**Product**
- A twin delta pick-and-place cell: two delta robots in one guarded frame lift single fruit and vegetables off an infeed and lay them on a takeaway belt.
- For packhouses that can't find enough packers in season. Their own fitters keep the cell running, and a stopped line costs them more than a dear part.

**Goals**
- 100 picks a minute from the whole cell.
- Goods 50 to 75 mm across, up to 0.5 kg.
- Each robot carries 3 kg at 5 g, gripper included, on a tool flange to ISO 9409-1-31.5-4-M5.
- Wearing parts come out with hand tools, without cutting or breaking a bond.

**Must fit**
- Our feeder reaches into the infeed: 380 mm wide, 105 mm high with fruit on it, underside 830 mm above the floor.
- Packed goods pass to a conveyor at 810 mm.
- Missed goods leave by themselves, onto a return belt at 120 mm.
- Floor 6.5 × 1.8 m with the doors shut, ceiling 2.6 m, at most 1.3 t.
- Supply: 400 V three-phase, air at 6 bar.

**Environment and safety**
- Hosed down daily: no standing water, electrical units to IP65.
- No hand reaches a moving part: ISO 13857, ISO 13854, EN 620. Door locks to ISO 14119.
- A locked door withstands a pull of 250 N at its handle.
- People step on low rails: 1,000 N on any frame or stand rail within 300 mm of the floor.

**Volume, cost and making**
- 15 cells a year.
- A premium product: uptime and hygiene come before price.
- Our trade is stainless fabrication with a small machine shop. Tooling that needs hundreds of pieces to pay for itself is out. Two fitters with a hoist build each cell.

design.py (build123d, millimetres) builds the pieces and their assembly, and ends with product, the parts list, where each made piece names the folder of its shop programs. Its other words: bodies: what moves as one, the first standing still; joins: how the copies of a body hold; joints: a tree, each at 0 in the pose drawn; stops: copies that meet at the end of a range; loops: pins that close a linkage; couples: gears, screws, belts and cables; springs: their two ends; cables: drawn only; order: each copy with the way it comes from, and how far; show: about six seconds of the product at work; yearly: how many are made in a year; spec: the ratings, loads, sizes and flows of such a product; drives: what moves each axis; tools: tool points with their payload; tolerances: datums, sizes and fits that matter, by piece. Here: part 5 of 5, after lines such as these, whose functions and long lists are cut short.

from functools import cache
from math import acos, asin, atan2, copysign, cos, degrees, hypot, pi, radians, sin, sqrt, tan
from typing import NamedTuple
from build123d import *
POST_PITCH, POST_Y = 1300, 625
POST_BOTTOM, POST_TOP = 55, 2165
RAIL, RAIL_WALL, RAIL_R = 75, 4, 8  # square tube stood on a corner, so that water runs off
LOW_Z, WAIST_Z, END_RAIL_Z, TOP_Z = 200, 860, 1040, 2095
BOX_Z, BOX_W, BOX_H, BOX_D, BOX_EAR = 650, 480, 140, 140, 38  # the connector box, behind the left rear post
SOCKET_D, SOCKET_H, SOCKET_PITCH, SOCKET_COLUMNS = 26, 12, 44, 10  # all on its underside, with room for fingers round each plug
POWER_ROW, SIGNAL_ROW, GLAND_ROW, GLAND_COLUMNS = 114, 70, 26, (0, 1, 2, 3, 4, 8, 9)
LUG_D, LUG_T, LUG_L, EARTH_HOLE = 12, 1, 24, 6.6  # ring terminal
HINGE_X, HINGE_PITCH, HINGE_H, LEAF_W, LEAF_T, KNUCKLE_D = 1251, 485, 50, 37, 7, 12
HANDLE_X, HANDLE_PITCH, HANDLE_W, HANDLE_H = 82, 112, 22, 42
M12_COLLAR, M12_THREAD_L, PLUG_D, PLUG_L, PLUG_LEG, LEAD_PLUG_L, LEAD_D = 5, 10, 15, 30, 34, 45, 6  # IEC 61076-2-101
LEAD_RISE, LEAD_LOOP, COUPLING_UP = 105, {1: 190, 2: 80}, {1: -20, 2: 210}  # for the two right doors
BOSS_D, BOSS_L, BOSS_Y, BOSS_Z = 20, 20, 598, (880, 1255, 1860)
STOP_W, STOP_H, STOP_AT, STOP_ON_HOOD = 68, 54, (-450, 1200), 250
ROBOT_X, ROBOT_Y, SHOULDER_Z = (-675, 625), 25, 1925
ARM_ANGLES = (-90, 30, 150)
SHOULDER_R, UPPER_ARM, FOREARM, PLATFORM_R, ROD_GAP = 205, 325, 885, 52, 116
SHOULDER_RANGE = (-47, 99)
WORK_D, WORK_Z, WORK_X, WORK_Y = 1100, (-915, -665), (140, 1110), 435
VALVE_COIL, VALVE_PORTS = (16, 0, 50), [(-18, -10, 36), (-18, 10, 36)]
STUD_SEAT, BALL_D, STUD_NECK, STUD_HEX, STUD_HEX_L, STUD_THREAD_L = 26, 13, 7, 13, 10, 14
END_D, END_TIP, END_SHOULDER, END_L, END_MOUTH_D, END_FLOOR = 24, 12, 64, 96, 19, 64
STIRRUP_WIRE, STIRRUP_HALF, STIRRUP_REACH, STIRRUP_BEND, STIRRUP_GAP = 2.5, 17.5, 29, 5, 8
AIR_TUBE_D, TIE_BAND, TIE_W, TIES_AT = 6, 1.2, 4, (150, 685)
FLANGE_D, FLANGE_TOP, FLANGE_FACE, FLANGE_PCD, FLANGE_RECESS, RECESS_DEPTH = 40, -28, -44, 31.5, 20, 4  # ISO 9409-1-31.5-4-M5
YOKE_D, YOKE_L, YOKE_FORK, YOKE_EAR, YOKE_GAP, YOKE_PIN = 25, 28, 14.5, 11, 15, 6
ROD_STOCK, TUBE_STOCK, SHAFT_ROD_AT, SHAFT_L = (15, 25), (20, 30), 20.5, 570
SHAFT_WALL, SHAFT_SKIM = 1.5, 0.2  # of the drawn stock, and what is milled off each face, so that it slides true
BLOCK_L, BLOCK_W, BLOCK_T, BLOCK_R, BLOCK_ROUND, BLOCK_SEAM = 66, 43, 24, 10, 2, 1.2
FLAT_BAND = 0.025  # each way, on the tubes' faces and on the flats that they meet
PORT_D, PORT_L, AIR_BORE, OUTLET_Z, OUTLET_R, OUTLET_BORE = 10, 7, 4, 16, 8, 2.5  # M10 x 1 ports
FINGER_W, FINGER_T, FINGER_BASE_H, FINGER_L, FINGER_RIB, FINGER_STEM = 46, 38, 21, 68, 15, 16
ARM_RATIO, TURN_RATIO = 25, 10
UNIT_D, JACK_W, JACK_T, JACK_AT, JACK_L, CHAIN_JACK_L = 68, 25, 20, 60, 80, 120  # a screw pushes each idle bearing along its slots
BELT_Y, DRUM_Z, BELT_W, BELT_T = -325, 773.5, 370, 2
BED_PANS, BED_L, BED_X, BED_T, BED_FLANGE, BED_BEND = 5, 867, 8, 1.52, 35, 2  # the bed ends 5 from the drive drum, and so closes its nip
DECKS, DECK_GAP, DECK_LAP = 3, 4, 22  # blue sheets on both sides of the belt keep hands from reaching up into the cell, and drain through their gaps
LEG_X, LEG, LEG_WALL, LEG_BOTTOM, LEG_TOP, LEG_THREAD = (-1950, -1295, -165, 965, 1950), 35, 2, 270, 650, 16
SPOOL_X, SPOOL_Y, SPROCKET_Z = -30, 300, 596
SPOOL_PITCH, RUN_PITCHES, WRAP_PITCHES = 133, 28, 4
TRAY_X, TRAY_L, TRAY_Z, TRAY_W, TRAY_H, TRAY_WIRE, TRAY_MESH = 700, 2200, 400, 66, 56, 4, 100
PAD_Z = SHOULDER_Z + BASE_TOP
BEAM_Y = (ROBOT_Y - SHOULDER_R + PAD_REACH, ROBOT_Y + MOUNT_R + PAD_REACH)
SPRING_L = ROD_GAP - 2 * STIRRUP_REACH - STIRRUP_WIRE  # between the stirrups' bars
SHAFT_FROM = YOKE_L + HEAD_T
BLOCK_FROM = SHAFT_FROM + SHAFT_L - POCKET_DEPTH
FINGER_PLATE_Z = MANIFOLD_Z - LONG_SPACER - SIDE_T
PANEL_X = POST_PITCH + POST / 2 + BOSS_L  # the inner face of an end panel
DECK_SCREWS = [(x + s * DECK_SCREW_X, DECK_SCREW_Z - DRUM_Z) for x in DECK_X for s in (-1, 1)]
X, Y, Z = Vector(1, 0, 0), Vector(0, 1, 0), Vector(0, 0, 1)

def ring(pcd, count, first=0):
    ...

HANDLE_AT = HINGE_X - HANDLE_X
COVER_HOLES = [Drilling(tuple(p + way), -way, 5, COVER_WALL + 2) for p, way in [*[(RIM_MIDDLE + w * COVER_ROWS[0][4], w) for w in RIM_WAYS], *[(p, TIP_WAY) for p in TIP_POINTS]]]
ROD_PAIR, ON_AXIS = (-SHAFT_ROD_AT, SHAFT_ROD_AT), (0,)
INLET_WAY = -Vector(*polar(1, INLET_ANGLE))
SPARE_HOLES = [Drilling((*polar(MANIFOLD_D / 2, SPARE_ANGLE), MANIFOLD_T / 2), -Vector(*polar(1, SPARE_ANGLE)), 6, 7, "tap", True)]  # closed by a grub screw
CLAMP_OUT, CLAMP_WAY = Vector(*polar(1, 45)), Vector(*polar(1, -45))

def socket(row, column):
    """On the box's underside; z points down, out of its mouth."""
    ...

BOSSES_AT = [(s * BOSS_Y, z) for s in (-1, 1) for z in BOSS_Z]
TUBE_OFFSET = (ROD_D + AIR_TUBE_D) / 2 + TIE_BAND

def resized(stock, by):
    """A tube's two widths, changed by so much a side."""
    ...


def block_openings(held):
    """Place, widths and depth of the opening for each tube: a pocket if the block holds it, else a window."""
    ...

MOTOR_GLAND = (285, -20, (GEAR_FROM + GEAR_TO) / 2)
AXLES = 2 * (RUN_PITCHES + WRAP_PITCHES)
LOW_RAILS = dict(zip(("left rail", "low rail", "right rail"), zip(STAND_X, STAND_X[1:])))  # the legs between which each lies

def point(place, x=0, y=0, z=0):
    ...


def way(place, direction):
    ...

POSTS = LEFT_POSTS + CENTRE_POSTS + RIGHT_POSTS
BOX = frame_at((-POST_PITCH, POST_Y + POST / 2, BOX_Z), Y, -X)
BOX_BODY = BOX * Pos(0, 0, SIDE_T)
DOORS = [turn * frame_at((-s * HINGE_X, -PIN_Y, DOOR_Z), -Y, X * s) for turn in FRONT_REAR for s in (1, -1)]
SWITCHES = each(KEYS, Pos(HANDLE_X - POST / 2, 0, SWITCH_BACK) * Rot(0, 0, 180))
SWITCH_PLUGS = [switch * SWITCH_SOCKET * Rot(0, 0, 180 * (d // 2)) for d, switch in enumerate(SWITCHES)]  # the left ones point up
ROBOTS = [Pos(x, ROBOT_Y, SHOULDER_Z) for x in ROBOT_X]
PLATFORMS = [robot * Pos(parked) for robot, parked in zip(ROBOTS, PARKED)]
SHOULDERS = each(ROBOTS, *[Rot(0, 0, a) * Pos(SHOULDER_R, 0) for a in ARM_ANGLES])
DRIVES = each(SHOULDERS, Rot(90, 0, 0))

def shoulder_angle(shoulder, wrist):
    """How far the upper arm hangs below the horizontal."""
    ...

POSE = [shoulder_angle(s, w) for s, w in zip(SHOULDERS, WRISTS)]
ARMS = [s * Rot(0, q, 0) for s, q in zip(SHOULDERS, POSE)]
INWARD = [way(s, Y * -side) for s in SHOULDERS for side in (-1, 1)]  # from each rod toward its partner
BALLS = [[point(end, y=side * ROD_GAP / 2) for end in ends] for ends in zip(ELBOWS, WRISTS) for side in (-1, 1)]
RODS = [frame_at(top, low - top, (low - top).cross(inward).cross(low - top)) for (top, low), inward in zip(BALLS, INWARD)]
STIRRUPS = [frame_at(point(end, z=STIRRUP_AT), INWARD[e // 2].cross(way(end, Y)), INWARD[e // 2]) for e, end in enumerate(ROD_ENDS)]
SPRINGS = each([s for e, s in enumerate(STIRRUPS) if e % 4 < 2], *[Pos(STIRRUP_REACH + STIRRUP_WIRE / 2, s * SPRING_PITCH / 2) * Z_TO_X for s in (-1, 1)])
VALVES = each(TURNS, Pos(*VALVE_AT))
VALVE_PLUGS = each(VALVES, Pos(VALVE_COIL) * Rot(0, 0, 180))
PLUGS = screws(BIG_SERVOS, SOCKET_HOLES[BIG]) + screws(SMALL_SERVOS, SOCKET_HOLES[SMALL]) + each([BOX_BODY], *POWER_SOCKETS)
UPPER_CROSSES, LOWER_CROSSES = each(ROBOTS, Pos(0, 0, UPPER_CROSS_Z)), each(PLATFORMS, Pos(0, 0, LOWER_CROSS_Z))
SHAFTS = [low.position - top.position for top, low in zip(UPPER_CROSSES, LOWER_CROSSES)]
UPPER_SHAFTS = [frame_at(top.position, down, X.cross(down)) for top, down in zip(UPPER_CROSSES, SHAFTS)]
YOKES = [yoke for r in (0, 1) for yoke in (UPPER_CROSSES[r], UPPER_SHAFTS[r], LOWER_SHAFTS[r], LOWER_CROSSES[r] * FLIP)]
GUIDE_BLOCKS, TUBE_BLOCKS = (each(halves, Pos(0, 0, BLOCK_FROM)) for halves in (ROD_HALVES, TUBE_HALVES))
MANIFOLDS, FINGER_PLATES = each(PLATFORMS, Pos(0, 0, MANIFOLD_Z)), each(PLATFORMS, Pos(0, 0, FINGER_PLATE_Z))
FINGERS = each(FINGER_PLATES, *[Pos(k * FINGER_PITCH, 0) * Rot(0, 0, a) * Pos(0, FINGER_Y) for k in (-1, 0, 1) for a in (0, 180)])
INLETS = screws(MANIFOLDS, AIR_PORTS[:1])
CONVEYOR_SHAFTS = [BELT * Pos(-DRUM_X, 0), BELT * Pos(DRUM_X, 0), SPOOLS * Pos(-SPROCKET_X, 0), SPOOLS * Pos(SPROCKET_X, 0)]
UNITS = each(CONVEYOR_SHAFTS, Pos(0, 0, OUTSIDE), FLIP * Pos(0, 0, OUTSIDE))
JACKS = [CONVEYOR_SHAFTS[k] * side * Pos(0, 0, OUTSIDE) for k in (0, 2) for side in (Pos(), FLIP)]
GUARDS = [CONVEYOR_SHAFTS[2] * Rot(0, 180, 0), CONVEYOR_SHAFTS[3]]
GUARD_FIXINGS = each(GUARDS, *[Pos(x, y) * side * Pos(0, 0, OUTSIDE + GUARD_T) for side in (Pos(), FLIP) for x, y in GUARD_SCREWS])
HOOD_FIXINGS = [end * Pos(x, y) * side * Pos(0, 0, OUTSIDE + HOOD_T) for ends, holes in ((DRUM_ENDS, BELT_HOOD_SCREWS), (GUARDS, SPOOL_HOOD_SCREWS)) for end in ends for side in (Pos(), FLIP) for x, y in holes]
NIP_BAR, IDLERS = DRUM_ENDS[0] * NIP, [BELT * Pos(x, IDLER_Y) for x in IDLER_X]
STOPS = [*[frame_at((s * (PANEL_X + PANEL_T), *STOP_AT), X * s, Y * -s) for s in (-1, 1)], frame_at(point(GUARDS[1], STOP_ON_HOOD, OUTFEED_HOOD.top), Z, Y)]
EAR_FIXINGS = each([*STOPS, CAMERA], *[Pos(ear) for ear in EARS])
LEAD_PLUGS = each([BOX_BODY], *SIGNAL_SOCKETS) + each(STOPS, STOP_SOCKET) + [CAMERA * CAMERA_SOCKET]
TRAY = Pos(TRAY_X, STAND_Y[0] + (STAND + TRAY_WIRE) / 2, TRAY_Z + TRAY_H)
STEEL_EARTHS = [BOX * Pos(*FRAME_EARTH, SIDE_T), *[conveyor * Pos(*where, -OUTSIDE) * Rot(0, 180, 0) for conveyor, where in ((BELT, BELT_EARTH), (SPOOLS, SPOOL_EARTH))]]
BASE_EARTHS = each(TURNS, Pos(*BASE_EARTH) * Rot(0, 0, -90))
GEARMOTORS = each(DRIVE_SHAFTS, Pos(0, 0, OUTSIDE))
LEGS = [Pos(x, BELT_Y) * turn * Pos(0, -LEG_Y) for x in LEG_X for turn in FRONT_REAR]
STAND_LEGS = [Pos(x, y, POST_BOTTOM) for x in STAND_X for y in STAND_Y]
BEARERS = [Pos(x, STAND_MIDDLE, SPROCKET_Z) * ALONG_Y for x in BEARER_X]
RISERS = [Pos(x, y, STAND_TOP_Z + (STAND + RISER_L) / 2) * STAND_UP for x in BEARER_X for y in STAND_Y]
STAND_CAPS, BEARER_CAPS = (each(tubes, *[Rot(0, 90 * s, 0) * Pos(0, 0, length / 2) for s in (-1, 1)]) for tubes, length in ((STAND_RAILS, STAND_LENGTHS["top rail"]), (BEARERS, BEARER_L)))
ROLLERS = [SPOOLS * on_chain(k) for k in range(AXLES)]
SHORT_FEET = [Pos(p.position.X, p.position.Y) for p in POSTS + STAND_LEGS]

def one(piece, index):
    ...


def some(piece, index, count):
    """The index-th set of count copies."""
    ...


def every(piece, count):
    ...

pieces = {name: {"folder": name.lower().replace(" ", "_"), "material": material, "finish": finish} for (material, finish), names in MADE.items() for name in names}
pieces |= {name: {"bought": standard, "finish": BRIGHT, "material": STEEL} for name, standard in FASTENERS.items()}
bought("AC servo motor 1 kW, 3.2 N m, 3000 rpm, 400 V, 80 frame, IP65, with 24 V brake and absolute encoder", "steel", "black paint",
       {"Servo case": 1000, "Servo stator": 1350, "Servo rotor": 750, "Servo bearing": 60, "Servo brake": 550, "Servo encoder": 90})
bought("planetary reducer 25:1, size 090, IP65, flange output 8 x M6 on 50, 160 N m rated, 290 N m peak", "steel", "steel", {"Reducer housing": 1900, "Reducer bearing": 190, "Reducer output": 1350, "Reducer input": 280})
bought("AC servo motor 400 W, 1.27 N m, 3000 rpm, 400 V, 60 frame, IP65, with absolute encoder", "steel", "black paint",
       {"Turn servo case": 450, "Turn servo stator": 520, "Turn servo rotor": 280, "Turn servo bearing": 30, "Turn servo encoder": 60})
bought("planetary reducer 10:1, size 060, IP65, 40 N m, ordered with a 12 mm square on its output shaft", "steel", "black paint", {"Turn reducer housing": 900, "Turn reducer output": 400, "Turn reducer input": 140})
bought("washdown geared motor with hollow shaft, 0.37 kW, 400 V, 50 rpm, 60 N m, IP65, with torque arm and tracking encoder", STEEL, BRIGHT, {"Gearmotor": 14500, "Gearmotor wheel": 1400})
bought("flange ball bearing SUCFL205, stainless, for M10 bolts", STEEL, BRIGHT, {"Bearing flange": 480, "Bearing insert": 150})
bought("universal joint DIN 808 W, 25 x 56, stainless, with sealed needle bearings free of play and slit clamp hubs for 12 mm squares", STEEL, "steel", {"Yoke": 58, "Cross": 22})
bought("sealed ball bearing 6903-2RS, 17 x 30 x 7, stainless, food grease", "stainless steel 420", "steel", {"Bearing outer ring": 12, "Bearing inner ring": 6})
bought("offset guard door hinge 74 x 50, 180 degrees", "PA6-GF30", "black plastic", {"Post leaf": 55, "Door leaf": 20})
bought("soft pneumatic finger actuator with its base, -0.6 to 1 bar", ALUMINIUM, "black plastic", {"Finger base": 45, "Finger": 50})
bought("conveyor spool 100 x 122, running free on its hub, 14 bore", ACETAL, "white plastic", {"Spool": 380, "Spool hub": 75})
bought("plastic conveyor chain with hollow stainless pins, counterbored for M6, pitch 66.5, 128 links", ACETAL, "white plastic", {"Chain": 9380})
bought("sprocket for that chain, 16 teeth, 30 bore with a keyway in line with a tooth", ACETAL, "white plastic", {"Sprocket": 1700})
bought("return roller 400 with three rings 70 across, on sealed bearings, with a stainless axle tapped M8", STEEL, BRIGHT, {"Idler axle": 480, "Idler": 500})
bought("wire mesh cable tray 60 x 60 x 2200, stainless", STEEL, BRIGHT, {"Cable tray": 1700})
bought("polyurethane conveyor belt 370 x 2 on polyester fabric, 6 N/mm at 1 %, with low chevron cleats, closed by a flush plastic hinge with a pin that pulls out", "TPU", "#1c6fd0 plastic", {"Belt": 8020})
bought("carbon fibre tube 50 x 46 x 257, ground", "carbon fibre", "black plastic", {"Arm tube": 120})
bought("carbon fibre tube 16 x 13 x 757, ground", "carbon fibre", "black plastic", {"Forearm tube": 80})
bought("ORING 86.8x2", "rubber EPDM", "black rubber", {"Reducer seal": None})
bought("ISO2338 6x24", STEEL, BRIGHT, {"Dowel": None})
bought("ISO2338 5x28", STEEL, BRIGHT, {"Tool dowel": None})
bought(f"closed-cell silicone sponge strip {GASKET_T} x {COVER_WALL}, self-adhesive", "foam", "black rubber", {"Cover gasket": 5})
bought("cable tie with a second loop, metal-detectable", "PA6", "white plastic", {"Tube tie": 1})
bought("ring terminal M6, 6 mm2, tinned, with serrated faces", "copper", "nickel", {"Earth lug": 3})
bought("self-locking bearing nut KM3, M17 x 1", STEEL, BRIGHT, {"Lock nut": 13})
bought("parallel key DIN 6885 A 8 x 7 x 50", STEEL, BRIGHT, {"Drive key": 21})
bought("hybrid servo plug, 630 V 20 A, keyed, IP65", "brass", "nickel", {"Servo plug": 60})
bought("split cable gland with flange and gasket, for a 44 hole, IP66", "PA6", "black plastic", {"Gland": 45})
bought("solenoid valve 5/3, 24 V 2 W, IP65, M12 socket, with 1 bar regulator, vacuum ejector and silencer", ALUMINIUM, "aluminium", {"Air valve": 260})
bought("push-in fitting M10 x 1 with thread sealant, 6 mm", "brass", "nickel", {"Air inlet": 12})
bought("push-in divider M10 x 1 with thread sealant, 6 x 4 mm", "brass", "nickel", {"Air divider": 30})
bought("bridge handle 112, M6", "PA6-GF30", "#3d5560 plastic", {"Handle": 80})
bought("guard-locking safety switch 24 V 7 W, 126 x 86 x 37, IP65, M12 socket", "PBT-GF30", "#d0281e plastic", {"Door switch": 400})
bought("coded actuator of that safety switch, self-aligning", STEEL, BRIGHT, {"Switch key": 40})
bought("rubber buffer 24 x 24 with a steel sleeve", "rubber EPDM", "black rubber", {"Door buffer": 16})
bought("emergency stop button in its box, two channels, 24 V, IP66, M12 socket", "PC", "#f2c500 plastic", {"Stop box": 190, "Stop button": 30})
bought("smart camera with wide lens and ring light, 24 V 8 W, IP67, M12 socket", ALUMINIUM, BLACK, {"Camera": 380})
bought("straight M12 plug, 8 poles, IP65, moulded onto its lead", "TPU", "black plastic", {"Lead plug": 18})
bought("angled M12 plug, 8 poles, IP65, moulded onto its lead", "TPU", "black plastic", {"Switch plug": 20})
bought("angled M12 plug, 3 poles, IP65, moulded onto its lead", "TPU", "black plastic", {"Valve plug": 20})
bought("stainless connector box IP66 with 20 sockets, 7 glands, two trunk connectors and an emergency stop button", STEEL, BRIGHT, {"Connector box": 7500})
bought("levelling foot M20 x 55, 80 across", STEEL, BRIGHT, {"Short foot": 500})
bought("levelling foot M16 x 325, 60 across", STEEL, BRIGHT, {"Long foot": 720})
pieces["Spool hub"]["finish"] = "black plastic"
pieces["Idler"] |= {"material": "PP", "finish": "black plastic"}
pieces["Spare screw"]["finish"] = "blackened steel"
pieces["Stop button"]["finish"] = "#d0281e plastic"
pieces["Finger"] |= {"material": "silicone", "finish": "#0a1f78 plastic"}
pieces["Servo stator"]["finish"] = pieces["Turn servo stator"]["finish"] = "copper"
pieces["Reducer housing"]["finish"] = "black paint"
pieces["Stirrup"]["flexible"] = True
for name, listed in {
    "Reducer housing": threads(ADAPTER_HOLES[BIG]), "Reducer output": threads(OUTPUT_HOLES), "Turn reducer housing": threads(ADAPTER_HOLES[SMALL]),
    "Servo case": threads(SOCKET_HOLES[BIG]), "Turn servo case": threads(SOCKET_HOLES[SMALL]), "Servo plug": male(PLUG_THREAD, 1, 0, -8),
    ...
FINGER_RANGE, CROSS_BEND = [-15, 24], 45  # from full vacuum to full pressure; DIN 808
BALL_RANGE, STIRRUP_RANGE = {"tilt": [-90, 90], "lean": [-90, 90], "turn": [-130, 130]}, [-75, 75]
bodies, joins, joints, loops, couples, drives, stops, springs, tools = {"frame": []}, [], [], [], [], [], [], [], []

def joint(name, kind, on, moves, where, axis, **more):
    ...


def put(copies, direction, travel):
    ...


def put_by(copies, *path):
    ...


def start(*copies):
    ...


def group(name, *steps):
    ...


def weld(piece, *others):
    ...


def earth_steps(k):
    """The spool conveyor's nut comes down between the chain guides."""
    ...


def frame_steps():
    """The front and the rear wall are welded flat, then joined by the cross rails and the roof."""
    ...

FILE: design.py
def arm_steps(i, robot):
    """One drive with its upper arm and rod pair: the steps on the base, and those once the base hangs."""
    n, drive, shoulder = i % 3 + 1, DRIVES[i], SHOULDERS[i]
    arm, rotor, name = f"{robot} arm {n}", f"{robot} rotor {n}", f"{robot} shoulder {n}"
    axis, along, outward = way(shoulder, Y), way(ARMS[i], X), way(shoulder, X)
    elbow_studs = [one("Ball stud", 4 * i), one("Ball stud", 4 * i + 2)]
    hub, tube, elbow, pin = one("Arm hub", i), one("Arm tube", i), one("Elbow", i), one("Dowel", 12 + i)
    bodies[arm] = [hub, tube, elbow, pin, one("Reducer output", i), *some("Hub screw", i, 8), *elbow_studs]
    bodies[rotor] = [one("Servo rotor", i), one("Reducer input", i)]
    joins.extend([[tube, hub, "glue"], [tube, elbow, "glue"], [pin, hub, "press"], *[[copy, one("Drive bracket", i), "press"] for copy in some("Dowel", i, 2)]])  # epoxy
    # The controller keeps the platform in its work space: a shoulder reaches its ends only together with the other two
    joint(name, "hinge", "frame", arm, shoulder.position, axis, range=[round(limit - POSE[i], 1) for limit in SHOULDER_RANGE])
    joint(rotor, "hinge", "frame", rotor, shoulder.position, axis)
    couples.append({"follows": rotor, "drive": name, "ratio": ARM_RATIO, "between": [one("Reducer input", i), one("Reducer output", i)], "unit": True})
    drives.append({"joint": name, "by": [one("Servo stator", i), one("Servo rotor", i)], "rated": 72, "peak": 215, "speed": 720, "brake": True})
    unit = group(f"{robot} drive {n}", start(one("Drive bracket", i)), put(some("Dowel", i, 2), Z, 30),
                 put(f"@{robot} reducer {n}", -axis, 60), put(some("Reducer screw", i, 8), -axis, 30),
                 put([one(part, i) for part in ("Servo case", "Servo stator", "Servo rotor", "Servo brake", "Servo encoder")] + some("Servo bearing", i, 2), -axis, 60),
                 put(some("Motor screw", i, 4), -axis, 30))
    reducer = group(f"{robot} reducer {n}", start(*[one(f"Reducer {part}", i) for part in ("housing", "output", "input")], *some("Reducer bearing", i, 2)), put(one("Reducer seal", i), axis, 40))
    cover = group(f"{robot} cover {n}", start(one("Drive cover", i)), put(one("Cover gasket", i), Z + axis, 20))
    joins.append([one("Cover gasket", i), one("Drive cover", i), "glue"])
    cover_screws = [put(screw, way(drive, -h.way), 20) for screw, h in zip(some("Cover screw", i, 4), COVER_HOLES)]
    on_base_steps = [put(f"@{robot} drive {n}", -Z, 60), put(some("Bracket screw", i, 4), Z, 50),
                     put(one("Servo plug", i), Z, 70), put(one("Gland", i), Z, 30), put(some("Gland screw", i, 2), Z, 30), put(one("Cover stay", i), -Z, 30), put(some("Stay screw", i, 2), Z, 50),
                     put_by(f"@{robot} cover {n}", axis * -16 - Z * 2, Z * -220), *cover_screws]
    bonded = group(arm, start(hub), put(pin, -axis, 30), put(tube, along, 70), put(elbow, along, 60), put(elbow_studs[0], -axis, 30), put(elbow_studs[1], axis, 30))
    hung = [bonded, put_by(f"@{arm}", axis * 12, Z * -200), put_by(some("Hub screw", i, 8), axis * 72, Z * -250)]
    rods, outside = [], way(RODS[2 * i], Y) * (1 if way(RODS[2 * i], Y).dot(outward - Z) > 0 else -1)
    for r in (2 * i, 2 * i + 1):
        rod, down = f"{robot} rod {r % 6 + 1}", way(RODS[r], Z)
        ends, liners, bushes = (some(part, r, 2) for part in ("Rod end", "Liner", "Stirrup bush"))
        bodies[rod] = [one("Forearm tube", r), *ends, *liners, *bushes]
        joins.extend([*[[one("Forearm tube", r), end, "glue"] for end in ends], *[[insert, end, "press"] for insert, end in zip(liners + bushes, ends * 2)]])
        joint(rod, "ball", arm, rod, BALLS[r][0], INWARD[r], range=BALL_RANGE)
        if r % 6:
            loops.append({"between": [rod, f"{robot} platform"], "type": "ball", "at": list(BALLS[r][1]), "axis": list(Z)})
        else:
            joint(f"{robot} platform", "ball", rod, f"{robot} platform", BALLS[r][1], INWARD[r], range=BALL_RANGE)
        rods.append((group(rod, start(one("Forearm tube", r)), put(ends[0], -down, 50), put(ends[1], down, 50), put(liners, way(RODS[r], X), 30),
                           put(bushes[0], way(RODS[r], Y), 30), put(bushes[1], way(RODS[r], -Y), 30)),
                     put_by(f"@{rod}", way(RODS[r], X) * -8.5, outside * 60)))
    hooked = []
    for j, end in enumerate(("upper", "lower")):
        pair, e = f"{robot} {end} springs {n}", 4 * i + j
        bodies[pair] = [one("Stirrup", e), one("Stirrup", e + 2), *some("Spring", 2 * i + j, 2)]
        joint(pair, "hinge", f"{robot} rod {2 * n - 1}", pair, STIRRUPS[e].position, way(STIRRUPS[e], Y), range=STIRRUP_RANGE)
        loops.extend({"between": [pair, f"{robot} rod {2 * n}"], "at": list(point(STIRRUPS[e + 2], y=s * (STIRRUP_GAP + END_D / 2) / 2)), "axis": list(way(STIRRUPS[e], Y))} for s in (-1, 1))
        for k in (2 * (2 * i + j), 2 * (2 * i + j) + 1):
            springs.append({"copy": one("Spring", k), "from": [pair, list(SPRINGS[k].position)], "to": [pair, list(point(SPRINGS[k], z=SPRING_L))]})
        hooked += [put(one("Stirrup", e), way(STIRRUPS[e], X), 25), put(one("Stirrup", e + 2), way(STIRRUPS[e + 2], X), 25), put(some("Spring", 2 * i + j, 2), outside, 80)]
    return [reducer, unit, cover], on_base_steps, hung, rods, hooked


def robot_steps(r, robot):
    aside, on_base_steps, hung, rods, hooked = (sum(steps, []) for steps in zip(*[arm_steps(i, robot) for i in range(3 * r, 3 * r + 3)]))
    platform, tool, turn = f"{robot} platform", f"{robot} tool", f"{robot} turn"
    yokes, clamps, crosses, ties = some("Yoke", r, 4), some("Clamp screw", r, 4), some("Cross", r, 2), some("Tube tie", r, 2)
    outers, inners = some("Bearing outer ring", r, 2), some("Bearing inner ring", r, 2)
    wrist_studs = [one("Ball stud", 2 * k + 1) for k in range(6 * r, 6 * r + 6)]
    fingers, bases, nuts = some("Finger", r, 6), some("Finger base", r, 6), some("Finger nut", r, 6)
    bodies[platform] = [one("Platform", r), *outers, *wrist_studs]
    bodies[f"{turn} output"] = [one("Turn reducer output", r), yokes[0], clamps[0]]
    bodies[f"{turn} rotor"] = [one("Turn servo rotor", r), one("Turn reducer input", r)]
    bodies[tool] = [*[one(part, r) for part in ("Spindle", "Bearing spacer", "Slinger", "Lock nut", "Manifold", "Tool dowel", "Air inlet", "Spare screw", "Air divider", "Finger plate")], yokes[3], clamps[3], *inners, *bases, *nuts,
                    *[copy for part in ("Long spacer", "Flange screw", "Plate screw") for copy in some(part, r, 4)]]
    joins.extend([ring_, one("Spindle", r), "press"] for ring_ in inners)  # the outer rings slide into the platform; its shoulder and the lock nut hold them
    stubs = [one("Turn reducer output", r), one("Shaft head", r), one("Tube head", r), one("Spindle", r)]
    joins.extend([*[[yoke, stub, "clamp"] for yoke, stub in zip(yokes, stubs)], [one("Tool dowel", r), one("Manifold", r), "press"]])
    bodies[f"{robot} rod 6"] += ties
    joins.extend([tie, one("Forearm tube", 6 * r + 5), "tie"] for tie in ties)
    top, low, down, pin = UPPER_CROSSES[r].position, LOWER_CROSSES[r].position, SHAFTS[r].normalized(), way(UPPER_SHAFTS[r], X)
    halves = []
    upper = ("upper", stubs[1], some("Shaft rod", r, 2), one("Guide block", r), GUIDE_BLOCKS[r], some("Block screw", r, 2))
    lower = ("lower", stubs[2], [one("Shaft tube", r)], one("Tube block", r), TUBE_BLOCKS[r], [one("Block screw", 4 + r)])
    for h, (half, end, tubes, block, place, cross_screws) in enumerate((upper, lower)):
        bodies[f"{robot} {half} cross"] = [crosses[h]]
        bodies[f"{robot} {half} shaft"] = [yokes[1 + h], clamps[1 + h], end, block, *tubes, *cross_screws]
        joins.extend([tube, end, "glue"] for tube in tubes)  # epoxy
        halves.append(group(f"{robot} {half} rods", start(block), put(tubes, way(place, -Z), 40), put(cross_screws, way(place, Y), 50)))
    joint(turn, "hinge", "frame", f"{turn} output", top, Z, range=[-180, 180])
    joint(f"{turn} rotor", "hinge", "frame", f"{turn} rotor", top, Z)
    bend = lambda parked: [round(limit - degrees(parked), 1) for limit in (-CROSS_BEND, CROSS_BEND)]
    joint(f"{robot} upper cross", "hinge", f"{turn} output", f"{robot} upper cross", top, X, range=bend(atan2(down.Y, -down.Z)))
    joint(f"{robot} upper shaft", "hinge", f"{robot} upper cross", f"{robot} upper shaft", top, pin, range=bend(-asin(down.X)))
    joint(f"{robot} slide", "slide", f"{robot} upper shaft", f"{robot} lower shaft", low, down, range=[round(length - SHAFTS[r].length, 2) for length in (BLOCK_FROM + BLOCK_T + SHAFT_FROM, 2 * BLOCK_FROM)])
    joint(f"{robot} lower cross", "hinge", f"{robot} lower shaft", f"{robot} lower cross", low, pin, range=bend(asin(down.X)))
    joint(f"{robot} spindle", "hinge", platform, tool, PLATFORMS[r].position, Z)
    loops.extend({"between": [f"{robot} lower cross", tool], "at": list(low + X * s * (YOKE_GAP + YOKE_D) / 4), "axis": list(X)} for s in (-1, 1))
    couples.append({"follows": f"{turn} rotor", "drive": turn, "ratio": TURN_RATIO, "between": [one("Turn reducer input", r), one("Turn reducer output", r)], "unit": True})
    drives.append({"joint": turn, "by": [one("Turn servo stator", r), one("Turn servo rotor", r)], "rated": 11, "peak": 20, "speed": 1800})  # the drive's current limit sets the peak
    for k, place in enumerate(FINGERS[6 * r:6 * r + 6]):
        name = f"{robot} finger {k + 1}"
        bodies[name] = [fingers[k]]
        joint(name, "hinge", tool, name, point(place, 0, -FINGER_T / 2 - 1, -FINGER_BASE_H), way(place, -X), range=FINGER_RANGE, flexes=fingers[k])
        drives.append({"joint": name, "by": [bases[k], fingers[k]], "rated": 0.75, "peak": 0.9, "speed": 200})  # 1 bar on 10 cm2, 19 from the pad, less the half that bends the silicone
    tools.append({"on": one("Spindle", r), "at": list(point(PLATFORMS[r], z=FLANGE_FACE)), "payload_kg": 3})

    base = group(f"{robot} base", start(one("Base plate", r)), *on_base_steps,
                 put([one(f"Turn reducer {part}", r) for part in ("housing", "output", "input")], Z, 70), put(some("Turn reducer screw", r, 4), Z, 30),
                 put([one(f"Turn servo {part}", r) for part in ("case", "stator", "rotor", "encoder")] + some("Turn servo bearing", r, 2), Z, 60), put(some("Turn motor screw", r, 4), Z, 30),
                 put(one("Servo plug", 6 + r), Y, 30), put(one("Air valve", r), Z, 30), put(some("Valve screw", r, 2), Z, 40), put(one("Valve plug", r), Z, 30),
                 put(one("Earth lug", 3 + r), Z, 10), put(one("Earth screw", r), Z, 20))
    carrier = group(platform, start(one("Platform", r)), put([outers[0], inners[0]], -Z, 20), put(one("Bearing spacer", r), Z, 40), put([outers[1], inners[1]], Z, 30),
                    put(one("Spindle", r), -Z, 80), put(one("Slinger", r), Z, 40), put(one("Lock nut", r), Z, 40), *[put(stud, -INWARD[6 * r + k], STUD_THREAD_L + 3) for k, stud in enumerate(wrist_studs)])
    # The rods are screwed to their blocks and slid together first; the heads are bonded on last, wherever the rods have come to lie
    shaft = group(f"{robot} shaft", start(f"@{robot} upper rods"), put(f"@{robot} lower rods", -down, round(SHAFTS[r].length)), put(stubs[1], -down, 40), put(stubs[2], down, 40))
    plate = group(f"{robot} fingers", start(one("Finger plate", r)), put(bases + fingers, -Z, 30), put(nuts, Z, 20))
    gripper = group(f"{robot} gripper", start(one("Manifold", r)), put(one("Tool dowel", r), Z, 30), put(one("Air inlet", r), -INLET_WAY, 20), put(one("Air divider", r), -Z, 20),
                    put(one("Spare screw", r), -SPARE_HOLES[0].way, 20), put(some("Long spacer", r, 4), -Z, 30), put(f"@{robot} fingers", -Z, 30), put(some("Plate screw", r, 4), -Z, 70))  # built upside down, on the bench
    clamped = [put(screw, way(YOKES[4 * r + k], -CLAMP_WAY), 25) for k, screw in enumerate(clamps)]
    return [*aside, base, put(f"@{robot} base", -Z, 400), put_by(some("Mount washer", r, 3), Z * 3, Y * -60), put(some("Mount screw", r, 3), Z, 120), *hung,
            put([yokes[0], crosses[0], yokes[1]], -Z, 30), clamped[0], *halves, shaft, put(f"@{robot} shaft", down, 30), clamped[1],
            put([yokes[2], crosses[1], yokes[3]], down, 30), clamped[2], carrier, put(f"@{platform}", -Z, 50), clamped[3], *[step for rod in rods for step in rod], *hooked,
            plate, gripper, put(f"@{robot} gripper", -Z, 30), put(some("Flange screw", r, 4), -Z, 130), {"put": ties, "in_place": "tied"}]


def shaft_steps(c, name, shafts, wheels, jack):
    """The two shafts of a conveyor: what is built aside, the steps for the shafts and bearings, and those for the gearmotor."""
    aside, steps = [], []
    for e, end in enumerate(("idle", "drive")):
        k, body, shaft = 2 * c + e, f"{name} {end}", shafts[e]
        bodies[body] = [shaft, *wheels[e][0], *some("Bearing insert", k, 2), *some("Insert screw", k, 2)]
        joint(body, "hinge", "frame", body, CONVEYOR_SHAFTS[k].position, Y)
        aside.append(group(body, start(shaft), *wheels[e][1]))
        steps.append(put(f"@{body}", X * (2 * e - 1), 260))
        for u in (2 * k, 2 * k + 1):
            out = way(UNITS[u], Z)
            steps += [put([one("Bearing flange", u), one("Bearing insert", u)], out, 160), put(some("Bearing nut", u, 2), X * (2 * e - 1), 260),
                      put(some("Bearing bolt", u, 2), out, 40), put(one("Insert screw", u), X, 15)]
    out = way(GEARMOTORS[c], Z)
    bodies[f"{name} drive"] += [one("Drive key", c), one("Gearmotor wheel", c)]
    drives.append({"joint": f"{name} drive", "by": [one("Gearmotor", c), one("Gearmotor wheel", c)], "rated": 60, "peak": 90, "speed": (300, 170)[c]})  # 0.24 and 0.5 m/s
    for k in (2 * c, 2 * c + 1):
        weld(one("Jack block", k), one(f"{name.title()} idle side", k % 2))
        aside.append(group(f"jack {k + 1}", start(one(jack, k % 2)), put(one("Jack nut", k), -X, JACK_L)))
        steps = [put(one("Jack block", k), way(JACKS[k], Z), 40), *steps, put(f"@jack {k + 1}", X, JACK_AT)]
    steps += earth_steps(1 + c)
    return aside, steps, [put(one("Drive key", c), X, 20), put([one("Gearmotor", c), one("Gearmotor wheel", c)], out, 160), put(one("Torque arm nut", c), -Z, 260), put(one("Torque arm bolt", c), out, 80)]


def belt_steps():
    drums, shafts = [], ("Idle shaft-1", "Drive shaft-1")
    for e, shaft in enumerate(shafts):
        discs, tube = some("Drum disc", e, 2), one("Drum tube", e)
        for piece in discs:
            weld(piece, shaft, tube)
        drums.append(([tube, *discs], [put(discs[0], Y, 200), put(discs[1], -Y, 200), put(tube, Y, 480)]))
    aside, running, motor = shaft_steps(0, "belt", shafts, drums, "Jack screw")
    couples.append({"follows": "belt idle", "drive": "belt drive", "between": ["Drum tube-2", "Drum tube-1"], "belt": "Belt-1"})
    pans, decks, ledges = every("Bed pan", BED_PANS), every("Deck", DECKS), every("Ledge", DECKS)
    steps = [start(pans[0]), *[put(pan, X, 50) for pan in pans[1:]]]
    for s, out in enumerate((-Y, Y)):
        idle, driven = one("Belt idle side", s), one("Belt drive side", s)
        weld(idle, *pans[:3], driven)
        weld(driven, *pans[2:])
        steps += [put(idle, out, 50), put(driven, out, 50)]
    for k, place in enumerate(IDLERS):
        bodies[f"idler {k + 1}"] = [one("Idler", k)]
        joint(f"idler {k + 1}", "hinge", "frame", f"idler {k + 1}", place.position, Y)
    for k in range(len(LEG_X)):
        legs = some("Belt leg", k, 2)
        weld(one("Leg tie", k), *legs)
        for n in (2 * k, 2 * k + 1):
            weld(one("Belt leg", n), one("Leg cap", n), one("Leg foot plate", n), one("Leg strap", n))
        aside.append(group(f"trestle {k + 1}", start(one("Leg tie", k)), put(legs[0], -Y, 50), put(legs[1], Y, 50), put(some("Leg cap", k, 2), Z, 20), put(some("Leg foot plate", k, 2), -Z, 30),
                           put(one("Leg strap", 2 * k), -Y, 50), put(one("Leg strap", 2 * k + 1), Y, 50), put(some("Leg nut", k, 2), -Z, 30), put(some("Long foot", k, 2), -Z, 120)))
        steps.append(put(f"@trestle {k + 1}", -Z, 120))
    for s, out in enumerate((-Y, Y)):
        steps += [put([copy for n in range(s, len(LEGS), 2) for copy in some(part, n, 2)], direction, travel) for part, direction, travel in (("Strap bolt", out, 30), ("Strap nut", -out, 20))]
    steps += [put(every("Idler axle", len(IDLERS)) + every("Idler", len(IDLERS)), -Z, 80), put("Nip bar-1", -Z, 80)]
    for s, out in enumerate((-Y, Y)):
        steps += [put(every("Idler bolt", 2 * len(IDLERS))[s::2], out, 30), put(some("Nip screw", 1 - s, 2), out, 30)]
        steps += [put((ledges, decks)[s], out, 50), *[put(some(part, s, len(DECK_SCREWS)), out, 15) for part in ("Deck washer", "Deck screw")]]
    transfer = [put("Transfer plate-1", X, 60), put(some("Transfer screw", 0, 2), -Y, 15), put(some("Transfer screw", 1, 2), Y, 15)]
    return [*aside, group("belt conveyor", *steps, *running, *motor, {"put": ["Belt-1"], "in_place": "wound"}, *transfer), put("@belt conveyor", X, 5300)]

def spool_steps():
    wheels = []
    for e in (0, 1):
        sprockets, keys, set_screws = some("Sprocket", e, 2), some("Drive key", 1 + e, 2), some("Sprocket screw", e, 2)
        wheels.append(([*sprockets, *keys, *set_screws], [put(keys, X, 20), put(sprockets[0], -Y, 240), put(sprockets[1], Y, 240), put(set_screws[0], Z, 30), put(set_screws[1], -Z, 30)]))
    aside, running, motor = shaft_steps(1, "spool", ("Sprocket idle shaft-1", "Sprocket drive shaft-1"), wheels, "Chain jack screw")
    couples.extend({"follows": "spool idle", "drive": "spool drive", "between": [one("Sprocket", 2 + k), one("Sprocket", k)], "belt": one("Chain", k)} for k in (0, 1))
    steps = [start("Stand tie-2"), put("Stand leg-3", -Y, 50), put("Stand leg-4", Y, 50)]
    for k, inner, kind in zip((0, 2, 3), (1, 1, 2), LOW_RAILS):
        rails, along = every(f"Stand {kind}", 2), X * (k - inner)
        weld(rails[0], one("Stand leg", 2 * k), one("Stand leg", 2 * inner))
        weld(rails[1], one("Stand leg", 2 * k + 1), one("Stand leg", 2 * inner + 1))
        steps += [put(rails, along, 50), put(one("Stand leg", 2 * k), -Y, 100), put(one("Stand leg", 2 * k + 1), Y, 100), put(one("Stand tie", k), along, 50)]
    for n in range(len(STAND_LEGS)):
        weld(one("Stand leg", n), one("Stand tie", n // 2), one("Stand foot plate", n), one("Stand top rail", n % 2))
    bearers, risers, caps = every("Stand bearer", len(BEARERS)), every("Stand riser", len(RISERS)), every("Leg cap", len(LEGS) + len(BEARER_CAPS))[len(LEGS):]
    for k, bearer in enumerate(bearers):
        weld(bearer, *risers[2 * k:2 * k + 2], *caps[2 * k:2 * k + 2])
    for s, props in enumerate((every("Stand strut", 2), every("Stand packer", 2))):
        idle, driven = one("Spool idle side", s), one("Spool drive side", s)
        weld(one("Stand top rail", s), *some("Stand cap", s, 2), *risers[s::2], *props)
        weld(idle, *bearers[:3], props[0], one("Sprocket shroud", 1 - s), driven)
        weld(driven, *bearers[3:], props[1], one("Sprocket shroud", 2 + s))
        weld(one("Return rail", 1 - s), idle, driven)
    feet = [every(part, len(SHORT_FEET))[len(POSTS):] for part in ("Foot nut", "Short foot")]
    steps += [put(every("Stand foot plate", len(STAND_LEGS)), -Z, 30), put(every("Stand top rail", 2), Z, 50), put(risers, Z, 50), put(bearers, Z, 50),
              *[put(cap, way(place, Z), 20) for cap, place in zip(every("Stand cap", 4) + caps, STAND_CAPS + BEARER_CAPS)], put(every("Spool idle side", 2), Z, 300), put(every("Spool drive side", 2), Z, 300),
              put(every("Stand strut", 2) + every("Stand packer", 2), Z, 350), put(some("Sprocket shroud", 0, 2), -X, 400), put(some("Sprocket shroud", 1, 2), X, 400),
              put_by("Return rail-1", -Y * 60, X * 3700), put_by("Return rail-2", Y * 60, X * 3700), put(feet[0], -Z, 30), put(feet[1], -Z, 60), put_by("Chain guide-1", Z * 60), put_by("Chain guide-2", Z * 60),
              put_by("Return strip-1", -Y * 60, X * 3700), put_by("Return strip-2", Y * 60, X * 3700), *[put(some("Guide screw", k, 4), Y * (1 - 2 * (k % 2)), 30) for k in range(4)]]
    axles, hubs, spools = (every(name, AXLES) for name in ("Axle", "Spool hub", "Spool"))
    joins.extend([axle, hub, "press"] for axle, hub in zip(axles, hubs))
    for k, place in enumerate(ROLLERS):
        bodies[f"spool {k + 1}"] = [spools[k]]
        joint(f"spool {k + 1}", "hinge", "frame", f"spool {k + 1}", place.position, Y)
    # The chains are laid in first and closed with a pin; each axle then drops in between them, and comes out the same way
    steps += [*running, {"put": every("Chain", 2), "in_place": "wound"}]
    last = AXLES - WRAP_PITCHES + 1
    for name, span, away in (("lower", slice(RUN_PITCHES + 1, last), X * 4100), ("upper", slice(RUN_PITCHES + 1), Z * 200), ("end", slice(last, AXLES), X * -300)):
        aside.append(group(f"{name} rollers", start(*axles[span]), put(hubs[span] + spools[span], -Y, 280)))
        steps.append(put_by(f"@{name} rollers", away))
    steps += [*[put(every("Axle screw", 2 * AXLES)[s::2], out, 260) for s, out in enumerate((-Y, Y))], *motor]
    for guard, end, wall, roof in zip(GUARDS, ("Infeed", "Outfeed"), ("End guard-1", "Chute-1"), ("Tunnel roof-1", "Chute roof-1")):
        cheeks, name = every(f"{end} cheek", 2), f"{end.lower()} guard"
        weld(wall, *cheeks)
        weld(roof, *cheeks)
        aside.append(group(name, start(cheeks[1]), put([wall, roof], way(guard, Z), 30), put(cheeks[0], way(guard, Z), 30)))
        steps.append(put(f"@{name}", way(guard, X), 550))
    weld("Cable tray-1", "Stand leg-3", "Stand leg-5", "Stand leg-7")
    steps += [*[put(screw, way(place, Z), 12) for screw, place in zip(every("Guard screw", len(GUARD_FIXINGS)), GUARD_FIXINGS)], put_by("Cable tray-1", Y * 5, X * 3400)]
    return [*aside, group("spool conveyor", *steps), put("@spool conveyor", X, 4500)]


def guard_steps():
    """The hoods go on the conveyors, and the end panels come down over them."""
    steps = []
    for k, (name, sheet) in enumerate((("left panel", "End panel-1"), ("right panel", "End panel-2"), ("outfeed hood", "Outfeed hood-1"), ("infeed hood", "Infeed hood-1"))):
        out, unit = way(EAR_FIXINGS[2 * k], Z), [one("Stop box", k), one("Stop button", k)] if k < len(STOPS) else "Camera-1"
        steps.append(group(name, start(sheet), put(unit, out, 30), put(some("Ear screw", k, 2), out, 30), put(some("Ear washer", k, 2), -out, 20), put(some("Ear nut", k, 2), -out, 20)))
    steps += [put(every("Belt hood", 2), Z, 300), put("@infeed hood", Z, 300), put("@outfeed hood", Z, 300)]
    for s, out in enumerate((-Y, Y)):
        side = [k for k, place in enumerate(HOOD_FIXINGS) if way(place, Z).dot(out) > 0]
        steps += [put([one("Hood washer", k) for k in side], out, 10), put([one("Hood screw", k) for k in side], out, 20)]
    for end, (name, out) in enumerate((("left", -X), ("right", X))):
        steps += [put_by(f"@{name} panel", out, Z * 1700), *[put(some(part, end, len(BOSSES_AT)), out, 30) for part in ("Panel washer", "Panel screw")]]
    plugs = [put(one("Lead plug", k), way(place, Z), 20) for k, place in enumerate(LEAD_PLUGS)]
    return steps + plugs + [put(every("Servo plug", len(PLUGS))[-SOCKET_COLUMNS:], -Z, 20)]


def door_steps(d, name):
    door, out, hinge_axis = DOORS[d], way(DOORS[d], Z), -way(DOORS[d], Y)
    leaves, plate, key, switch, buffers = some("Door leaf", d, 3), one("Key plate", d), one("Switch key", d), one("Door switch", d), some("Door buffer", d, 2)
    bodies[name] = [one("Door panel", d), one("Handle", d), plate, key, *leaves, *[copy for part, count in (("Door hinge screw", 6), ("Door washer", 6), ("Door nut", 6), ("Handle screw", 2), ("Key screw", 2)) for copy in some(part, d, count)]]
    joint(name, "hinge", "frame", name, door.position, hinge_axis, range=[0, 180], holds_by="hand")
    stops.extend([{"joint": name, "at": 0, "between": [plate, buffers[0]]}, {"joint": name, "at": 180, "between": [leaves[1], one("Post leaf", 3 * d + 1)]}])
    return [put([switch, *buffers], -way(door, X), 50), put(some("Switch screw", d, 4) + some("Buffer screw", d, 2), -way(door, X), 50), put(one("Switch plug", d), -out, 30),
            group(name, start(one("Door panel", d)), put(leaves + some("Post leaf", d, 3), out, 30), put(some("Door hinge screw", d, 6), out, 30), put(some("Door washer", d, 6), -out, 20), put(some("Door nut", d, 6), -out, 20),
                  put(one("Handle", d), out, 30), put(plate, -out, 30), put(some("Handle screw", d, 2), -out, 30), put(key, -out, 30), put(some("Key screw", d, 2), -out, 30)),
            put(f"@{name}", out, 80), put(some("Post hinge screw", d, 6), out, 30)]


order = [*frame_steps(), *robot_steps(0, "left"), *robot_steps(1, "right"), *spool_steps(), *belt_steps(), *guard_steps(),
         *[step for d, name in enumerate(("front left door", "front right door", "rear right door", "rear left door")) for step in door_steps(d, name)]]


def cable(d, finish, *corners, bend=120):
    """A cable along its corners, each a point on the frame or a (body, point); it rounds each corner as widely as bend and its legs allow."""
    on, points = zip(*[("frame", Vector(c)) if len(tuple(c)) == 3 else c for c in corners])
    legs = [b - a for a, b in zip(points, points[1:])]
    room = [leg.length * (0.95 if k in (0, len(legs) - 1) else 0.48) for k, leg in enumerate(legs)]
    through = [(on[0], points[0], legs[0])]
    for k in range(1, len(legs)):
        through += [(on[k], points[k] + leg.normalized() * s * min(bend, *room[k - 1:k + 1]), leg) for s, leg in ((-1, legs[k - 1]), (1, legs[k]))]
    return {"d": d, "finish": finish, "through": [[body, [round(v, 1) for v in p], [round(v, 3) for v in leg.normalized()]] for body, p, leg in [*through, (on[-1], points[-1], legs[-1])]]}


ROOF_Z, SAG_Z, LANE, FLOOR_Y = POST_TOP, TOP_Z - 80, 13, POST_Y + 110
SAG_X, LEAVE_Y, RIDGE_RISE = (400, 290, 100), 290, 50  # the robots' cables dip under the middle cross rail, and cross the left one
ORANGE, LEAD, TUBE, EARTH = "#f2622a plastic", "black rubber", "#e8e4d0 plastic", "#7aa82a plastic"


def under_box(row, column):
    """Where a cable ends: on the contacts of its socket, or at a gland."""
    return point(BOX_BODY * socket(row, column), z=M12_THREAD_L * (row == SIGNAL_ROW))


def down_to_box(y, z, row, column):
    """From that place outside the left end panel: down beside the rear post and the box, and up into its socket from a drip loop."""
    end, half = under_box(row, column), SOCKET_COLUMNS // 2
    x, layer = -PANEL_X - 24 - column % half * LANE, 2 * (POWER_ROW - row) / SOCKET_PITCH + column // half
    beside, loop = BOX.position.X - BOX_W / 2 - 50 - column * LANE, BOX_Z - 230 - column * LANE
    return (x, y, z), (x, POST_Y + 40 - layer * LANE, WAIST_Z), (beside, end.Y, WAIST_Z - 70), (beside, end.Y, loop), (end.X, end.Y, loop), end


def over_roof(lane, *place):
    y = BEAM_Y[1] - 60 + lane * LANE
    return (-POST_PITCH + 200, y, ROOF_Z), *down_to_box(y, ROOF_Z, *place)


def on_tube(x, y, out, lane, layer=0):
    """On the upper face of a roof tube that looks that way; lanes count up the face from its middle."""
    return Vector(x, y, TOP_Z) + (Z + out).normalized() * ((RAIL + LANE) / 2 + layer * LANE) + (Z - out).normalized() * lane * LANE


def under_middle(beam, y):
    """From the right bay to the left one, beside the beam."""
    far, near, low = SAG_X
    return [(near, y, beam(0).Z), (low, y, SAG_Z), (-low, y, SAG_Z), (-near, y, beam(0).Z), beam(-far)]


def along_front(r, x, lane, *place):
    """From x along the front beam and the left cross rail, outside the arms' sweep; the left robot's cables lie on the right one's."""
    beam = lambda x: on_tube(x, BEAM_Y[0], Y, lane, 1 - r)
    rail = lambda y: on_tube(-POST_PITCH, y, X, lane, 1 - r)
    onto = [beam(x), *[beam(SAG_X[0])] * r] if abs(x) > SAG_X[0] + 100 or not r else []
    leave = rail(LEAVE_Y + (5 - r - 2 * lane) * LANE) + Z * RIDGE_RISE
    return [*onto, *under_middle(beam, BEAM_Y[0] + (8 - lane) * LANE) * r, rail(beam(0).Y), rail(LEAVE_Y - 160), leave, *down_to_box(leave.Y, leave.Z, *place)]


def along_rear(r, x, lane, *place):
    """From x along the rear beam."""
    beam = lambda x: on_tube(x, BEAM_Y[1], -Y, lane)
    leave = Vector(RAIL - POST_PITCH, BEAM_Y[1] + (lane - 3) * LANE, beam(0).Z + RIDGE_RISE)
    bays = [beam(SAG_X[0]), *under_middle(beam, BEAM_Y[1] + (lane - 7) * LANE)] * r
    return [beam(x), *bays, beam(leave.X + 160), leave, *down_to_box(leave.Y, leave.Z, *place)]


def lug_end(place):
    return point(place, 0, -LUG_L, 3.2)


def robot_cables(r, robot):
    first, second, third, turn = (PLUGS[k].position for k in (*range(3 * r, 3 * r + 3), 6 + r))
    up = lambda p, z: (p.X, p.Y, z)
    level = lambda lane, layer=1 - r: on_tube(0, 0, Y, lane, layer).Z
    plate, over = PAD_Z + LANE / 2, ROOF_Z + RIDGE_RISE
    found = [cable(12, ORANGE, *corners, bend=90) for corners in (
        [first, up(first, over), (first.X - 70, BEAM_Y[0] + (2 + 4 * r) * LANE, over), *along_front(r, first.X - 200, 2, POWER_ROW, 4 * r)],
        [second, up(second, level(1) + LANE), *along_front(r, second.X - 200, 1, POWER_ROW, 4 * r + 1)],
        [third, up(third, level(2 * r - 1, 0) + LANE), *along_rear(r, third.X - 70, 2 * r - 1, POWER_ROW, 4 * r + 2)],
        [turn, turn + Y * 90, (turn.X, turn.Y + 90, plate), (turn.X, turn.Y + 260, plate), (turn.X, turn.Y + 300, level(2 * r, 0) + LANE), *along_rear(r, turn.X - 100, 2 * r, POWER_ROW, 4 * r + 3)])]
    coil, port, lug = point(VALVE_PLUGS[r], 0, PLUG_LEG, PLUG_L), point(VALVES[r], *VALVE_PORTS[0]), lug_end(BASE_EARTHS[r])
    for d, finish, lane, place, lead in ((5, LEAD, 0, (SIGNAL_ROW, r), [coil, coil - Y * 40]), (5, EARTH, -1, (GLAND_ROW, 2 + r), [lug, lug - X * 70, up(lug - X * 70, level(-1))]),
                                         (8, TUBE, -2, (GLAND_ROW, r), [port, up(port, level(-2) + LANE)])):
        found.append(cable(d, finish, *lead, *along_front(r, Vector(lead[-1]).X - 90, lane, *place), bend=90))
    # The gripper's tube arches over the elbow with slack for the shoulder's range, and loops beside the platform for half a turn each way
    i, tool = 3 * r + 2, f"{robot} tool"
    arm, rod, port = f"{robot} arm 3", f"{robot} rod 6", point(VALVES[r], *VALVE_PORTS[1])
    beside = lambda out, z: (rod, point(RODS[2 * i + 1], -out, 0, z))
    found.append(cable(AIR_TUBE_D, TUBE, port, port + Z * 90, point(SHOULDERS[i], 190, ROD_GAP, 330), (arm, point(ARMS[i], UPPER_ARM - 20, ROD_GAP + 50, 60)), beside(70, 20),
                       beside(TUBE_OFFSET, TIES_AT[0] - 45), beside(TUBE_OFFSET, TIES_AT[1] + 45), beside(130, FOREARM - 90), (tool, point(INLETS[r], z=170)), (tool, point(INLETS[r], z=5)), bend=45))
    for k, (x, y) in enumerate(ring(2 * OUTLET_R, 6, 30)):
        outlet = point(MANIFOLDS[r], x, y, -OUTLET_Z)
        stem = min((point(finger, z=FINGER_STEM) for finger in FINGERS[6 * r:6 * r + 6]), key=lambda p: (p - outlet).length - (p - outlet).dot(Vector(x, y).normalized()))
        above = Vector(stem.X, stem.Y, outlet.Z)
        found.append(cable(4, TUBE, *[(tool, p) for p in (outlet, *[outlet + Vector(x, y) * 2.5] * (k % 3 != 1), above, stem - Z * 4)], bend=15))
    return found


def switch_cable(d):
    plug, side = SWITCH_PLUGS[d], way(SWITCHES[d], X) * 140
    tip = point(plug, 0, PLUG_LEG, PLUG_L)
    rise, lane = tip + way(plug, Z) * LEAD_RISE, BEAM_Y[1] + 25 + 7 * d
    slack = {0: [tip + Z * 70, tip + Z * 70 + side, rise + Z * 70 + side, rise + Z * 70], 3: [tip + Z * 90, rise + Z * 250],
             **{door: [tip - Z * loop, rise - Z * loop] for door, loop in LEAD_LOOP.items()}}
    return cable(LEAD_D, LEAD, tip, *slack[d], (rise.X, rise.Y, ROOF_Z), (rise.X, lane, ROOF_Z), *over_roof(6.5 + d / 2, SIGNAL_ROW, 2 + d), bend=50)


def lead_coupling(d):
    """The moulded M12 coupling that hangs in the lead of a right door's switch."""
    top = point(SWITCH_PLUGS[d], 0, PLUG_LEG, PLUG_L + LEAD_RISE) + Z * COUPLING_UP[d]
    return cable(PLUG_D, LEAD, top, top - Z * 2 * LEAD_PLUG_L)


def guard_cable(k):
    """From the camera, or from a stop button along the end rail to the rear post."""
    tip, place = point(LEAD_PLUGS[SOCKET_COLUMNS + k], z=M12_THREAD_L), (SIGNAL_ROW, 6 + k)
    if tip.X < 0:
        z = END_RAIL_Z if k < len(STOPS) else tip.Z + 100
        return cable(LEAD_D, LEAD, tip, (tip.X, tip.Y, z), *down_to_box(BOSS_Y - 50, z, *place), bend=50)
    x, lane = STOPS[1].position.X + STOP_H / 2 + (k - 1) * LANE, BEAM_Y[1] + 46 + 7 * k
    return cable(LEAD_D, LEAD, tip, *[(x, tip.Y, tip.Z)] * (k - 1), (x, tip.Y, END_RAIL_Z), (x, POST_Y, END_RAIL_Z), (x, POST_Y, ROOF_Z), (x, lane, ROOF_Z), *over_roof(8 + k / 2, *place), bend=50)


def conveyor_cable(c):
    """The belt's runs across the last trestle and along the tray, the spools' along the floor behind the cell."""
    gland, end = point(GEARMOTORS[c], *MOTOR_GLAND), under_box(POWER_ROW, 8 + c)
    out, y, tray = gland.X + 110, FLOOR_Y + c * LANE, point(TRAY, -TRAY_L / 2 - 110, TRAY_W / 2, 11 - TRAY_H)
    course = [(out, gland.Y, 6), (out, y, 6)] if c else [(out, gland.Y, tray.Z), (LEG_X[-1] + LEG, gland.Y, tray.Z), (LEG_X[-1] + LEG, tray.Y, tray.Z), tray, (tray.X, tray.Y + 100, 6), (tray.X, y, 6)]
    return cable(10, ORANGE, gland, (out, gland.Y, gland.Z), *course, (end.X, y, 6), end - Z * 200, end, bend=100)


def earth_lead(k):
    """From the frame, the belt or the spool conveyor to the earth rail in the box."""
    lug, end = lug_end(STEEL_EARTHS[k]), under_box(GLAND_ROW, GLAND_COLUMNS[4 + k])
    course = ([lug - Z * 60, (end.X, end.Y, lug.Z - 60)],
              [lug - Z * 30, (lug.X, lug.Y + 30, lug.Z - 120), (lug.X, lug.Y + 30, 4), (end.X, end.Y, 4)],
              [lug - Z * 45, (end.X, POST_Y, lug.Z - 45), (end.X, POST_Y, end.Z - 90), end - Z * 90])[k]
    return cable(5, EARTH, lug, *course, end, bend=40)


# The control cabinet stands apart and is left out. It has the lockable main switch, a 20 A circuit breaker and a fuse for each drive and each 24 V branch.
# Its supplies come to the two trunk connectors and the air inlet on the lid of the connector box:
#   400 V three-phase and earth, 20 A, through the main contactor to eight servo drives and two inverters
#   24 V DC, 10 A, for the brakes, encoders, valves, door switches, the camera and the safety relay
#   air at 6 bar, to the two gripper valves
# Shoulder servos (6): a 1 kW drive each, 2.8 A, 8.4 A peak; its orange hybrid cable has 4 x 1.5 mm2 for the motor and its earth,
#   2 x 0.75 mm2 from the drive's brake output (24 V, 0.5 A) and a screened pair for the absolute encoder
# Turn servos (2): a 400 W drive each, 1.2 A, limited to 2.2 A; the same cable, without a brake
# Conveyor motors (2): a 0.37 kW inverter each, 1.1 A; an orange cable, 4 x 1.5 mm2 and two pairs for the tracking encoder
# Gripper valves (2): two 24 V outputs each (pressure, vacuum), 0.1 A, by a black lead; 8 mm air tube in, 6 mm along an arm to the gripper, 4 mm to each finger
# Camera: 24 V, 0.4 A, and Ethernet by a black M12 lead; it finds each item on the spools, and the tracking encoder follows it from there
# Door switches (4) and stop buttons (3), by black 8-core M12 leads, and the stop button on the box: two channels of the safety relay,
#   which drops the main contactor, and the torque of the servos and the conveyors; the brakes then close, and the switches let their keys go
# Earth: a 6 mm2 lead each from the frame, the two conveyors and the two base plates
cables = [*robot_cables(0, "left"), *robot_cables(1, "right"), *[switch_cable(d) for d in range(4)], *[conveyor_cable(c) for c in (0, 1)], *[earth_lead(k) for k in range(3)],
          *[guard_cable(k) for k in range(4)], *[lead_coupling(d) for d in COUPLING_UP]]


def reach(r, robot, x, y, z, turn, curl):
    """The joint values that bring a robot's finger tips to a place in the cell."""
    platform = Pos(x, y, z - FINGER_PLATE_Z + FINGER_BASE_H + FINGER_L)
    off = platform.position - ROBOTS[r].position
    assert hypot(off.X, off.Y) <= WORK_D / 2 and WORK_Z[0] <= off.Z <= WORK_Z[1] and WORK_X[0] <= abs(x) <= WORK_X[1] and abs(y) <= WORK_Y, "outside the work space"
    angles = [shoulder_angle(SHOULDERS[3 * r + k], platform * Rot(0, 0, a) * Pos(PLATFORM_R, 0)) - POSE[3 * r + k] for k, a in enumerate(ARM_ANGLES)]
    return {f"{robot} shoulder {k + 1}": round(q, 1) for k, q in enumerate(angles)} | {f"{robot} turn": turn} | {f"{robot} finger {k + 1}": curl for k in range(6)}


def cycle(r):
    """It picks from the valley between two spools, lifts, turns the item and lays it on the belt."""
    pick, lay = min((place.position.X + SPOOL_PITCH / 2 for place in ROLLERS[1:RUN_PITCHES]), key=lambda x: abs(x - ROBOT_X[r])), ROBOT_X[r] + 120
    return [(pick, SPOOL_Y, 960, 90, -10), (pick, SPOOL_Y, PICK_Z, 90, GRIP), (pick, SPOOL_Y, 1000, 90, GRIP), (lay, BELT_Y, 1000, -90, GRIP), (lay, BELT_Y, LAY_Z, -90, -10), (lay, BELT_Y, 1000, -90, -10)]


# The two robots work in turn; the finger tips go down between the spools, to the middle of the item
PICK_Z, LAY_Z, GRIP = 803, 845, 14
show = [{"move": {**reach(0, "left", *cycle(0)[k % 6]), **reach(1, "right", *cycle(1)[(k + 3) % 6]),
                  "belt drive": 120 * (k + 1), "spool drive": 30 * (k + 1)}, "seconds": 0.6} for k in range(9)]
show.append({"move": {**dict.fromkeys(show[0]["move"], 0), "belt drive": 1200, "spool drive": 300}, "seconds": 0.6})

# Air reaches each gripper's divider through the drillings of its manifold
flows = [{"of": "air", "bar": 1, "in": list(point(inlet, z=2)), "out": list(point(manifold, z=-OUTLET_Z)), "bore": 3.5} for inlet, manifold in zip(INLETS, MANIFOLDS)]

# The payload at 5 g, upward and sideways, and a pull on a locked door
loads = [{"on": "Spindle-1", "newtons": 180, "way": [0, 0, -1], "at": list(point(PLATFORMS[0], z=FLANGE_FACE))},
         {"on": "Finger plate-1", "newtons": 150, "way": [0, -1, 0], "at": list(point(FINGER_PLATES[0], z=-FINGER_BASE_H - FINGER_RIB))},
         {"on": "Handle-1", "newtons": 250, "way": [0, -1, 0], "at": list(point(DOORS[0], HANDLE_AT, 0, HANDLE_H - LEAF_T))}]


def flats(openings, z, end):
    """The tolerances of a piece's rectangular fits: the first one's faces toward +x and +y are datums, with an end face."""
    first, second, *others = [[x + u * w / 2, v * h / 2, z] for x, (w, h), *_ in openings for u, v in ((1, 0), (0, 1), (-1, 0), (0, -1))]
    return {"general": "ISO 2768-mK", "datums": [first, second, end], "features": [{"at": face, "place": FLAT_BAND} for face in others]}


tolerances = {name: flats([(0, resized(stock, -SHAFT_SKIM))], SHAFT_FROM + SHAFT_L / 2, [(stock[0] - SHAFT_WALL) / 2, 0, SHAFT_FROM]) for name, stock in (("Shaft rod", ROD_STOCK), ("Shaft tube", TUBE_STOCK))}
tolerances |= {name: flats(block_openings(held), BLOCK_T / 4, [0, BLOCK_W / 2 - 2 * BLOCK_ROUND, 0]) for name, held in (("Guide block", ROD_PAIR), ("Tube block", ON_AXIS))}

product = {
    "name": "Twin delta pick-and-place cell", "yearly": 15, "pieces": pieces, "bodies": bodies, "joins": joins, "joints": joints, "stops": stops, "loops": loops, "couples": couples,
    "drives": drives, "tools": tools, "springs": springs, "cables": cables, "order": order, "show": show, "tolerances": tolerances,
    "spec": {"grams": 1000000, "volts": 400, "ip": 65, "flows": flows, "loads": loads},
}
